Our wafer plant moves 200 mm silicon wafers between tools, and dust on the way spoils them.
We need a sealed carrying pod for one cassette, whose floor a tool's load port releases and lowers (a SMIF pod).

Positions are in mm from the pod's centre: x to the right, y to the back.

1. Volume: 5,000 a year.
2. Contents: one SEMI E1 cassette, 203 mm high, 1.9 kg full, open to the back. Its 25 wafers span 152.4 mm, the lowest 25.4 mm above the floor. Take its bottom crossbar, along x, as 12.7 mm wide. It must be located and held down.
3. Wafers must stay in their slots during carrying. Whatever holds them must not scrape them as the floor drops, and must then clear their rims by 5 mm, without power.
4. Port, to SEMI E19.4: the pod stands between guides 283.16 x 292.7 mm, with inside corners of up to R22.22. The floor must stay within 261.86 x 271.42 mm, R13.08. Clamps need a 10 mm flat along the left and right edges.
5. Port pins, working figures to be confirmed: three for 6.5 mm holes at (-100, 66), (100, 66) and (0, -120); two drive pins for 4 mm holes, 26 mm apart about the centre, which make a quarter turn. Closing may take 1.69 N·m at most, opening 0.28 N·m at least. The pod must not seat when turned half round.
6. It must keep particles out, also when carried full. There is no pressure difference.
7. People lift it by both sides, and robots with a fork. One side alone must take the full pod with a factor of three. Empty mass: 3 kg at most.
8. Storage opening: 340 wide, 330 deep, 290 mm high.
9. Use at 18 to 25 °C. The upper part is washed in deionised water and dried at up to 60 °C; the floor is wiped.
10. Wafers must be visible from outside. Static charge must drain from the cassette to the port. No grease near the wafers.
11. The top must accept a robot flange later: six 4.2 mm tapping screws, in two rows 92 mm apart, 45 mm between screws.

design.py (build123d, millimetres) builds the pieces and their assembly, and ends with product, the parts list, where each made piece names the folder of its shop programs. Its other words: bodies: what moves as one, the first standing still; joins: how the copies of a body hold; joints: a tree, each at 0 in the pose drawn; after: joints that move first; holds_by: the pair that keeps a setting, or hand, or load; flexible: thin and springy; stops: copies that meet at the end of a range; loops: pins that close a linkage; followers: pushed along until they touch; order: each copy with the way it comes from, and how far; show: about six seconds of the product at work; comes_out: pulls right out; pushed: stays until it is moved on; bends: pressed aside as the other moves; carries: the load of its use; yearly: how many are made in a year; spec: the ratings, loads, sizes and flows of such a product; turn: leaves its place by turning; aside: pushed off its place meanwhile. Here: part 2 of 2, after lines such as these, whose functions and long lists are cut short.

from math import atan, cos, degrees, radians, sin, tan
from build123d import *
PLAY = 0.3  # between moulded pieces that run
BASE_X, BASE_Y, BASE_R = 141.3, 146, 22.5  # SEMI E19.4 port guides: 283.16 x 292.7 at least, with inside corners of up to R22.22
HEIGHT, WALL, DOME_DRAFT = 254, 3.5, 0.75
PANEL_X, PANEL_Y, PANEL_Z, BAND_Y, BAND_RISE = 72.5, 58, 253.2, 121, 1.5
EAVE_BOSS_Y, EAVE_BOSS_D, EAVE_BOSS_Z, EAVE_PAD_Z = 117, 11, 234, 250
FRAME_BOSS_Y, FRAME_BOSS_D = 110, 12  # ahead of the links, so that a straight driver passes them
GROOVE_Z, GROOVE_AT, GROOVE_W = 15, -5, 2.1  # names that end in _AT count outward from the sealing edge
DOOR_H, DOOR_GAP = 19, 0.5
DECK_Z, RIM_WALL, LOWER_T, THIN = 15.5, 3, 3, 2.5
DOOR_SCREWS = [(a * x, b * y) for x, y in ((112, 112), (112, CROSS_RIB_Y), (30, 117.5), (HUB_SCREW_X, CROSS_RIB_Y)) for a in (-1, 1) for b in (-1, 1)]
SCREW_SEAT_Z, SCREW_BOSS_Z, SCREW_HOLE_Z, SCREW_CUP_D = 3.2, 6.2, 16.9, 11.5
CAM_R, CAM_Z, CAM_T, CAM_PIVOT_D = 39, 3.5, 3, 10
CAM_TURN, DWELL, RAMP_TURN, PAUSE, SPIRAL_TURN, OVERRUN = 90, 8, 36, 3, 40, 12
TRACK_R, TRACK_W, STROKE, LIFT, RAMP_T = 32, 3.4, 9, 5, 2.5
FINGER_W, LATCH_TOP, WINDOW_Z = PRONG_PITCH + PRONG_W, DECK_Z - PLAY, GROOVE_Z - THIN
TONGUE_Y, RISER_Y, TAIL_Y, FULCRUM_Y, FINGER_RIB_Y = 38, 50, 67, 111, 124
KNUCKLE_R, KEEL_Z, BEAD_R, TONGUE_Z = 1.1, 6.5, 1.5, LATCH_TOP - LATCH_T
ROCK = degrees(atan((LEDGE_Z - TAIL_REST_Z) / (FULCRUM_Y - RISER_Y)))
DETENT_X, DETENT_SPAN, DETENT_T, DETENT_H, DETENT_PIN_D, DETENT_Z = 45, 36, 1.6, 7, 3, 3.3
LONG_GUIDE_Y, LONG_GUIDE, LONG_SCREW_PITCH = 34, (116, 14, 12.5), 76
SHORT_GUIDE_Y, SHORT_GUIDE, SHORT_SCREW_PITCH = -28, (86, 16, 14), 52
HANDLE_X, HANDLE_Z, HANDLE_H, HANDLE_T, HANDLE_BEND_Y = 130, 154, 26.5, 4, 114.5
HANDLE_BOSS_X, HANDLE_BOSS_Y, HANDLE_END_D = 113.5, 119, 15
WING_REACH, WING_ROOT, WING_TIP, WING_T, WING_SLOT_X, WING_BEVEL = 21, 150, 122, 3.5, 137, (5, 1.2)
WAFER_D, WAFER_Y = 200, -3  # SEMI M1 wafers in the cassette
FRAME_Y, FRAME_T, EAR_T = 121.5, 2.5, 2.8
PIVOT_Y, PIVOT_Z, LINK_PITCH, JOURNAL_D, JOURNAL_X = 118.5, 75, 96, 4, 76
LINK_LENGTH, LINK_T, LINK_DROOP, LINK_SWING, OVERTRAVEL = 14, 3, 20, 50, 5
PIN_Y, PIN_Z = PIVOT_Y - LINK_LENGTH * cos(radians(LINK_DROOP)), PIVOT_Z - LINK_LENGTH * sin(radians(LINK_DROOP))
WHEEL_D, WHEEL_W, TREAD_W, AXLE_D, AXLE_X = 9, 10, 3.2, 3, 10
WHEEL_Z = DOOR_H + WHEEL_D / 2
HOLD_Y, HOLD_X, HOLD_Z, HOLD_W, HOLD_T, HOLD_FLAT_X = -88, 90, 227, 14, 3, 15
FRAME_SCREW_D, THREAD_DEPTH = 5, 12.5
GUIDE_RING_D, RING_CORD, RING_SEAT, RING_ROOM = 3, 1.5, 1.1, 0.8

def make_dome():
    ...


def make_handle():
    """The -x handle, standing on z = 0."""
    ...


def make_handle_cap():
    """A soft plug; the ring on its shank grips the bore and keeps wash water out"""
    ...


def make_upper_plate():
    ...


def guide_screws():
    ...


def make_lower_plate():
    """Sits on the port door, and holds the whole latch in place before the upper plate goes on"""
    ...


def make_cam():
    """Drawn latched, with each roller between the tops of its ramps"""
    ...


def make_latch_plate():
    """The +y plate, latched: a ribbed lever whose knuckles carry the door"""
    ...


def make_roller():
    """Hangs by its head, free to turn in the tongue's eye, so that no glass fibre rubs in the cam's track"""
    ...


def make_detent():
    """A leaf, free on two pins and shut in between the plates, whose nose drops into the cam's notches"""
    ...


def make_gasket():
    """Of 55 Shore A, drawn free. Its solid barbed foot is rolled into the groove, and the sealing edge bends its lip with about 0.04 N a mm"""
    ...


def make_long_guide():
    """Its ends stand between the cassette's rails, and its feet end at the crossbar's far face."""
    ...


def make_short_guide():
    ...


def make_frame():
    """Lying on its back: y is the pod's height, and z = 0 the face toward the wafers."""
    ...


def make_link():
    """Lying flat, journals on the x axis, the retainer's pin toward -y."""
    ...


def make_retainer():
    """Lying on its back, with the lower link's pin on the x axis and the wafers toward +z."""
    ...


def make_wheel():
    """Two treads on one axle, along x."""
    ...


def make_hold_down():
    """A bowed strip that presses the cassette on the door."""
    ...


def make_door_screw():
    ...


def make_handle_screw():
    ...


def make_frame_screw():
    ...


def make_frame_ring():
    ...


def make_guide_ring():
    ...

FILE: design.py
if __name__ == "__main__":
    handle, cap, link, latch_plate, detent = make_handle(), make_handle_cap(), make_link(), make_latch_plate(), make_detent()
    door_screw, handle_screw, frame_screw = make_door_screw(), make_handle_screw(), make_frame_screw()
    frame_ring, guide_ring, roller = make_frame_ring(), make_guide_ring(), make_roller()
    handle_bosses = [(a * HANDLE_BOSS_X, b * HANDLE_BOSS_Y) for a in (-1, 1) for b in (-1, 1)]
    assembly = Compound(children=[
        Location() * make_upper_plate(),  # Door upper plate-1
        Location() * make_lower_plate(),  # Door lower plate-1
        Location((0, 0, GROOVE_Z)) * make_gasket(),  # Gasket-1
        Location((0, LONG_GUIDE_Y, DOOR_H)) * make_long_guide(),  # Long guide-1
        Location((0, SHORT_GUIDE_Y, DOOR_H)) * make_short_guide(),  # Short guide-1
        Location((0, 0, CAM_Z)) * make_cam(),  # Latch cam-1
        *[Rot(0, 0, turn) * latch_plate for turn in (0, 180)],  # Latch plate
        *[Location((0, y, LATCH_TOP)) * roller for y in (TRACK_R, -TRACK_R)],  # Cam roller
        *[Rot(0, 0, turn) * Pos(DETENT_X, 0, DETENT_Z) * detent for turn in (0, 180)],  # Detent spring
        *[Location((x, y, SCREW_SEAT_Z), (180, 0, 0)) * door_screw for x, y in DOOR_SCREWS],  # Door screw
        *[Location((x, y, DECK_Z), (180, 0, 0)) * door_screw for x, y in guide_screws()],  # Guide screw
        *[Location((x, y, DOOR_H - RING_SEAT / 2)) * guide_ring for x, y in guide_screws()],  # Guide O-ring
        Location() * make_dome(),  # Dome-1
        *[Location((0, 0, HANDLE_Z), (0, 0, turn)) * handle for turn in (0, 180)],  # Handle
        *[Location((x, y, HANDLE_Z + WALL)) * handle_screw for x, y in handle_bosses],  # Handle screw
        *[Location((x, y, HANDLE_Z + HANDLE_H)) * cap for x, y in handle_bosses],  # Handle cap
        Location((0, HOLD_Y, HOLD_Z)) * make_hold_down(),  # Cassette hold-down-1
        Location((0, FRAME_Y, 0), (90, 0, 0)) * make_frame(),  # Retainer frame-1
        *[Location((x, FRAME_BOSS_Y, EAVE_BOSS_Z - EAR_T), (180, 0, 0)) * frame_screw for x in (-PANEL_X, PANEL_X)],  # Frame screw
        *[Location((x, FRAME_BOSS_Y, EAVE_BOSS_Z + RING_SEAT / 2)) * frame_ring for x in (-PANEL_X, PANEL_X)],  # O-ring
        *[Location((0, PIVOT_Y, PIVOT_Z + k * LINK_PITCH), (LINK_DROOP, 0, 0)) * link for k in (0, 1)],  # Pivot link
        Location((0, PIN_Y, PIN_Z), (90, 0, 0)) * make_retainer(),  # Wafer retainer-1
        Location((0, PIN_Y, WHEEL_Z)) * make_wheel(),  # Wheel-1
    ])


def copies(name, count):
    return [f"{name}-{k + 1}" for k in range(count)]


def retainer_lowered(swing):
    """The wheel stays on the door while the links swing down by so many degrees."""
    fall = LINK_LENGTH * (sin(radians(LINK_DROOP + swing)) - sin(radians(LINK_DROOP)))
    back = LINK_LENGTH * (cos(radians(LINK_DROOP)) - cos(radians(LINK_DROOP + swing)))
    return {"open": 1.05 * fall, "lower swing": swing, "roll": -degrees(2 * back / WHEEL_D)}


ABOVE, BELOW = [0, 0, 1], [0, 0, -1]
LATCHES = [("far", 1, 1), ("near", 2, -1)]  # the end of the door, the copy, and its way along y
RELEASED = {f"{end} fingers.{move}": by for end, _, _ in LATCHES for move, by in (("turn", ROCK), ("slide", STROKE + PLAY / 2))} | {"unlatch": CAM_TURN}
product = {
    "name": "200 mm SMIF wafer pod",
    "yearly": 5000,
    "pieces": {
        "Dome": {"folder": "dome", "material": "PC", "finish": "clear",
                 "threads": [{"male": False, "d": FRAME_SCREW_D, "pitch": 0.8, "from": [x, FRAME_BOSS_Y, EAVE_BOSS_Z + RING_SEAT], "to": [x, FRAME_BOSS_Y, EAVE_BOSS_Z + THREAD_DEPTH]} for x in (-PANEL_X, PANEL_X)]},
        "Handle": {"folder": "handle", "material": "PC", "finish": "black plastic"},
        "Handle cap": {"folder": "handle_cap", "material": "TPE", "finish": "black plastic"},
        "Retainer frame": {"folder": "frame", "material": "PC", "finish": "clear"},
        "Pivot link": {"folder": "link", "material": "PEEK ESD", "finish": "#2c2e30 plastic"},
        "Wafer retainer": {"folder": "retainer", "material": "PC", "finish": "clear"},
        "Wheel": {"folder": "wheel", "material": "PEEK ESD", "finish": "#2c2e30 plastic"},
        "Cassette hold-down": {"folder": "hold_down", "material": "PFA", "finish": "#e6e2d8 plastic"},
        "Door upper plate": {"folder": "upper_plate", "material": "PC ESD", "finish": "#4a4a4d plastic"},
        "Door lower plate": {"folder": "lower_plate", "material": "PC ESD", "finish": "#4a4a4d plastic"},
        "Long guide": {"folder": "long_guide", "material": "PC ESD", "finish": "#2c2e30 plastic"},
        "Short guide": {"folder": "short_guide", "material": "PC ESD", "finish": "#2c2e30 plastic"},
        "Latch cam": {"folder": "cam", "material": "acetal (POM)", "finish": "white plastic"},
        "Latch plate": {"folder": "latch_plate", "material": "PBT-GF30", "finish": "black plastic"},
        "Cam roller": {"folder": "roller", "material": "PEEK", "finish": "#b8a888 plastic"},
        "Detent spring": {"folder": "detent", "material": "PEEK", "finish": "#b8a888 plastic", "flexible": True},
        "Gasket": {"folder": "gasket", "material": "rubber FKM", "finish": "black rubber"},
        "Door screw": {"bought": "TAPPING 2.9x13", "material": "stainless steel 304"},
        "Guide screw": {"bought": "TAPPING 2.9x13", "material": "stainless steel 304"},
        "Handle screw": {"bought": "TAPPING 4.2x16", "material": "stainless steel 304"},
        "Frame screw": {"bought": "ISO7045 M5x14", "material": "PEEK", "finish": "#b8a888 plastic"},
        "Guide O-ring": {"bought": "ORING 3x1.5", "material": "rubber FKM"},
        "O-ring": {"bought": "ORING 5x1.5", "material": "rubber FKM"},
    },
    "bodies": {
        "door": ["Door upper plate-1"],
        "cam": ["Latch cam-1"],
        **{f"{end} latch": [f"Latch plate-{k}"] for end, k, _ in LATCHES},
        **{f"{end} roller": [f"Cam roller-{k}"] for end, k, _ in LATCHES},
        "dome": ["Dome-1", "Cassette hold-down-1", "Retainer frame-1", *copies("Handle", 2), *copies("Handle screw", 4), *copies("Handle cap", 4), *copies("Frame screw", 2), *copies("O-ring", 2)],
        "lower link": ["Pivot link-1"],
        "upper link": ["Pivot link-2"],
        "retainer": ["Wafer retainer-1"],
        "wheel": ["Wheel-1"],
    },
    "joins": [
        ["Gasket-1", "Door upper plate-1", "press"],
        ["Cassette hold-down-1", "Dome-1", "press"],
        # These five snap into their seats and turn there: they are pivots, not fixed joins
        *[[link, holder, "snap"] for link in copies("Pivot link", 2) for holder in ("Retainer frame-1", "Wafer retainer-1")],
        ["Wheel-1", "Wafer retainer-1", "snap"],
        *[[cap, f"Handle-{k // 2 + 1}", "press"] for k, cap in enumerate(copies("Handle cap", 4))],
    ],
    "joints": [
        {"name": "unlatch", "type": "hinge", "on": "door", "moves": "cam", "at": [0, 0, CAM_Z], "axis": [0, 0, 1], "range": [0, CAM_TURN], "holds_by": ["Detent spring-1", "Latch cam-1"]},
        *[{"name": f"{end} fingers", "type": "turn-slide", "on": "door", "moves": f"{end} latch", "at": [0, way * FULCRUM_Y, KEEL_Z + KNUCKLE_R], "axis": [0, -way, 0], "about": [way, 0, 0],
           "range": {"slide": [-PLAY, STROKE + PLAY], "turn": [0, ROCK]}} for end, _, way in LATCHES],
        *[{"name": f"{end} roller spin", "type": "hinge", "on": f"{end} latch", "moves": f"{end} roller", "at": [0, way * TRACK_R, LATCH_TOP], "axis": [0, 0, 1]} for end, _, way in LATCHES],
        {"name": "open", "type": "slide", "on": "door", "moves": "dome", "at": [0, 0, DOOR_H], "axis": [0, 0, 1], "range": [0, 230], "after": RELEASED, "comes_out": True, "holds_by": "hand"},
        {"name": "lower swing", "type": "hinge", "on": "dome", "moves": "lower link", "at": [0, PIVOT_Y, PIVOT_Z], "axis": [1, 0, 0], "range": [-OVERTRAVEL, LINK_SWING],
         "after": {**RELEASED, "open": 20}, "holds_by": "load"},
        {"name": "upper swing", "type": "hinge", "on": "dome", "moves": "upper link", "at": [0, PIVOT_Y, PIVOT_Z + LINK_PITCH], "axis": [1, 0, 0]},
        {"name": "retainer pin", "type": "hinge", "on": "lower link", "moves": "retainer", "at": [0, PIN_Y, PIN_Z], "axis": [1, 0, 0]},
        {"name": "roll", "type": "hinge", "on": "retainer", "moves": "wheel", "at": [0, PIN_Y, WHEEL_Z], "axis": [1, 0, 0]},
    ],
    "loops": [{"between": ["upper link", "retainer"], "at": [0, PIN_Y, PIN_Z + LINK_PITCH], "axis": [1, 0, 0]}],
    "followers": [
        *[{"joint": f"{end} fingers.turn", "between": [f"Latch plate-{k}", "Latch cam-1"], "toward": 1} for end, k, _ in LATCHES],
        *[{"joint": f"{end} fingers.slide", "between": [f"Cam roller-{k}", "Latch cam-1"], "pushed": True} for end, k, _ in LATCHES],
    ],
    "stops": [
        {"joint": "unlatch", "at": 0, "between": ["Latch cam-1", "Door lower plate-1"]},
        {"joint": "unlatch", "at": CAM_TURN, "between": ["Latch cam-1", "Door lower plate-1"]},
        {"joint": "open", "at": 0, "between": ["Dome-1", "Gasket-1"]},
        *[{"joint": "lower swing", "at": end, "between": ["Pivot link-1", "Retainer frame-1"]} for end in (-OVERTRAVEL, LINK_SWING)],
    ],
    "bends": [[spring, "Latch cam-1"] for spring in copies("Detent spring", 2)],
    "order": [
        {"put": ["Door lower plate-1"]},
        {"put": ["Latch cam-1"], "from": ABOVE, "travel": 30},
        {"put": copies("Detent spring", 2), "from": ABOVE, "travel": 30},
        {"put": copies("Latch plate", 2), "from": ABOVE, "travel": 30},
        {"put": copies("Cam roller", 2), "from": ABOVE, "travel": 30},
        {"group": "deck", "steps": [
            {"put": ["Door upper plate-1"]},
            {"put": copies("Guide O-ring", 4), "from": ABOVE, "travel": 20},
            {"put": ["Long guide-1", "Short guide-1"], "from": ABOVE, "travel": 20},
            {"put": copies("Guide screw", 4), "from": BELOW, "travel": 30}]},
        {"put": ["@deck"], "from": ABOVE, "travel": 40},
        {"put": copies("Door screw", len(DOOR_SCREWS)), "from": BELOW, "travel": 30},
        {"put": ["Gasket-1"], "from": ABOVE, "travel": 30},
        {"group": "shell", "steps": [
            {"put": ["Dome-1"]},
            {"put": ["Cassette hold-down-1"], "from": BELOW, "travel": 260},
            {"put": copies("O-ring", 2), "from": BELOW, "travel": 260},
            {"group": "linkage", "steps": [
                {"put": ["Retainer frame-1"]},
                {"put": copies("Pivot link", 2), "from": [0, -1, 0], "travel": 30},
                {"group": "pusher", "steps": [{"put": ["Wafer retainer-1"]}, {"put": ["Wheel-1"], "from": [0, 1, 0], "travel": 20}]},
                {"put": ["@pusher"], "from": [0, -1, 0], "travel": 30}]},
            {"put": ["@linkage"], "from": BELOW, "travel": 260},
            {"put": copies("Frame screw", 2), "from": BELOW, "travel": 260},
            {"put": copies("Handle", 2), "from": ABOVE, "travel": 110},
            {"put": copies("Handle screw", 4), "from": ABOVE, "travel": 120},
            {"put": copies("Handle cap", 4), "from": ABOVE, "travel": 90}]},
        {"put": ["@shell"], "from": ABOVE, "travel": 40, "aside": {f"{piece}-{k}": [0, -way * STROKE, 0] for piece in ("Latch plate", "Cam roller") for _, k, way in LATCHES}},  # with the fingers drawn in
    ],
    "show": [
        {"move": {"unlatch": CAM_TURN}, "seconds": 1},
        *[{"move": retainer_lowered(swing), "seconds": 0.3, "steady": True} for swing in (15, 30, LINK_SWING)],
        {"move": {"open": 120}, "seconds": 1.2},
        {"move": retainer_lowered(LINK_SWING), "seconds": 1.2},
        *[{"move": retainer_lowered(swing), "seconds": 0.3, "steady": True} for swing in (30, 15, 0)],
        {"move": {"unlatch": 0}, "seconds": 1},
    ],
    "spec": {
        "size": [2 * (HANDLE_X + WING_REACH), 2 * BASE_Y, HEIGHT], "grams": 2590, "wafer": WAFER_D, "range_c": [18, 60], "watts": 0,
        # Only the port's outlines are the standard's; its pins and the cassette's crossbar have assumed sizes and places
        "mates": [["Dome-1", "SEMI E19.4 port guides", [0, 0, 0], BELOW], ["Door lower plate-1", "SEMI E19.4 port door", [0, 0, 0], BELOW],
                  ["Long guide-1", "SEMI E1 cassette crossbar", [0, 0, DOOR_H], ABOVE]],
        "work": [{"drive": "unlatch", "by": "motor", "out": "far fingers.slide", "travel": STROKE, "newtons": 50, "rated": 1690}],
        "loads": [{"on": "Handle-1", "newtons": 45, "way": ABOVE, "at": [-HANDLE_X - WING_REACH / 2, 20, HANDLE_Z]}],
    },
    "carries": [{"on": ["Door upper plate-1"], "newtons": 19}],
}
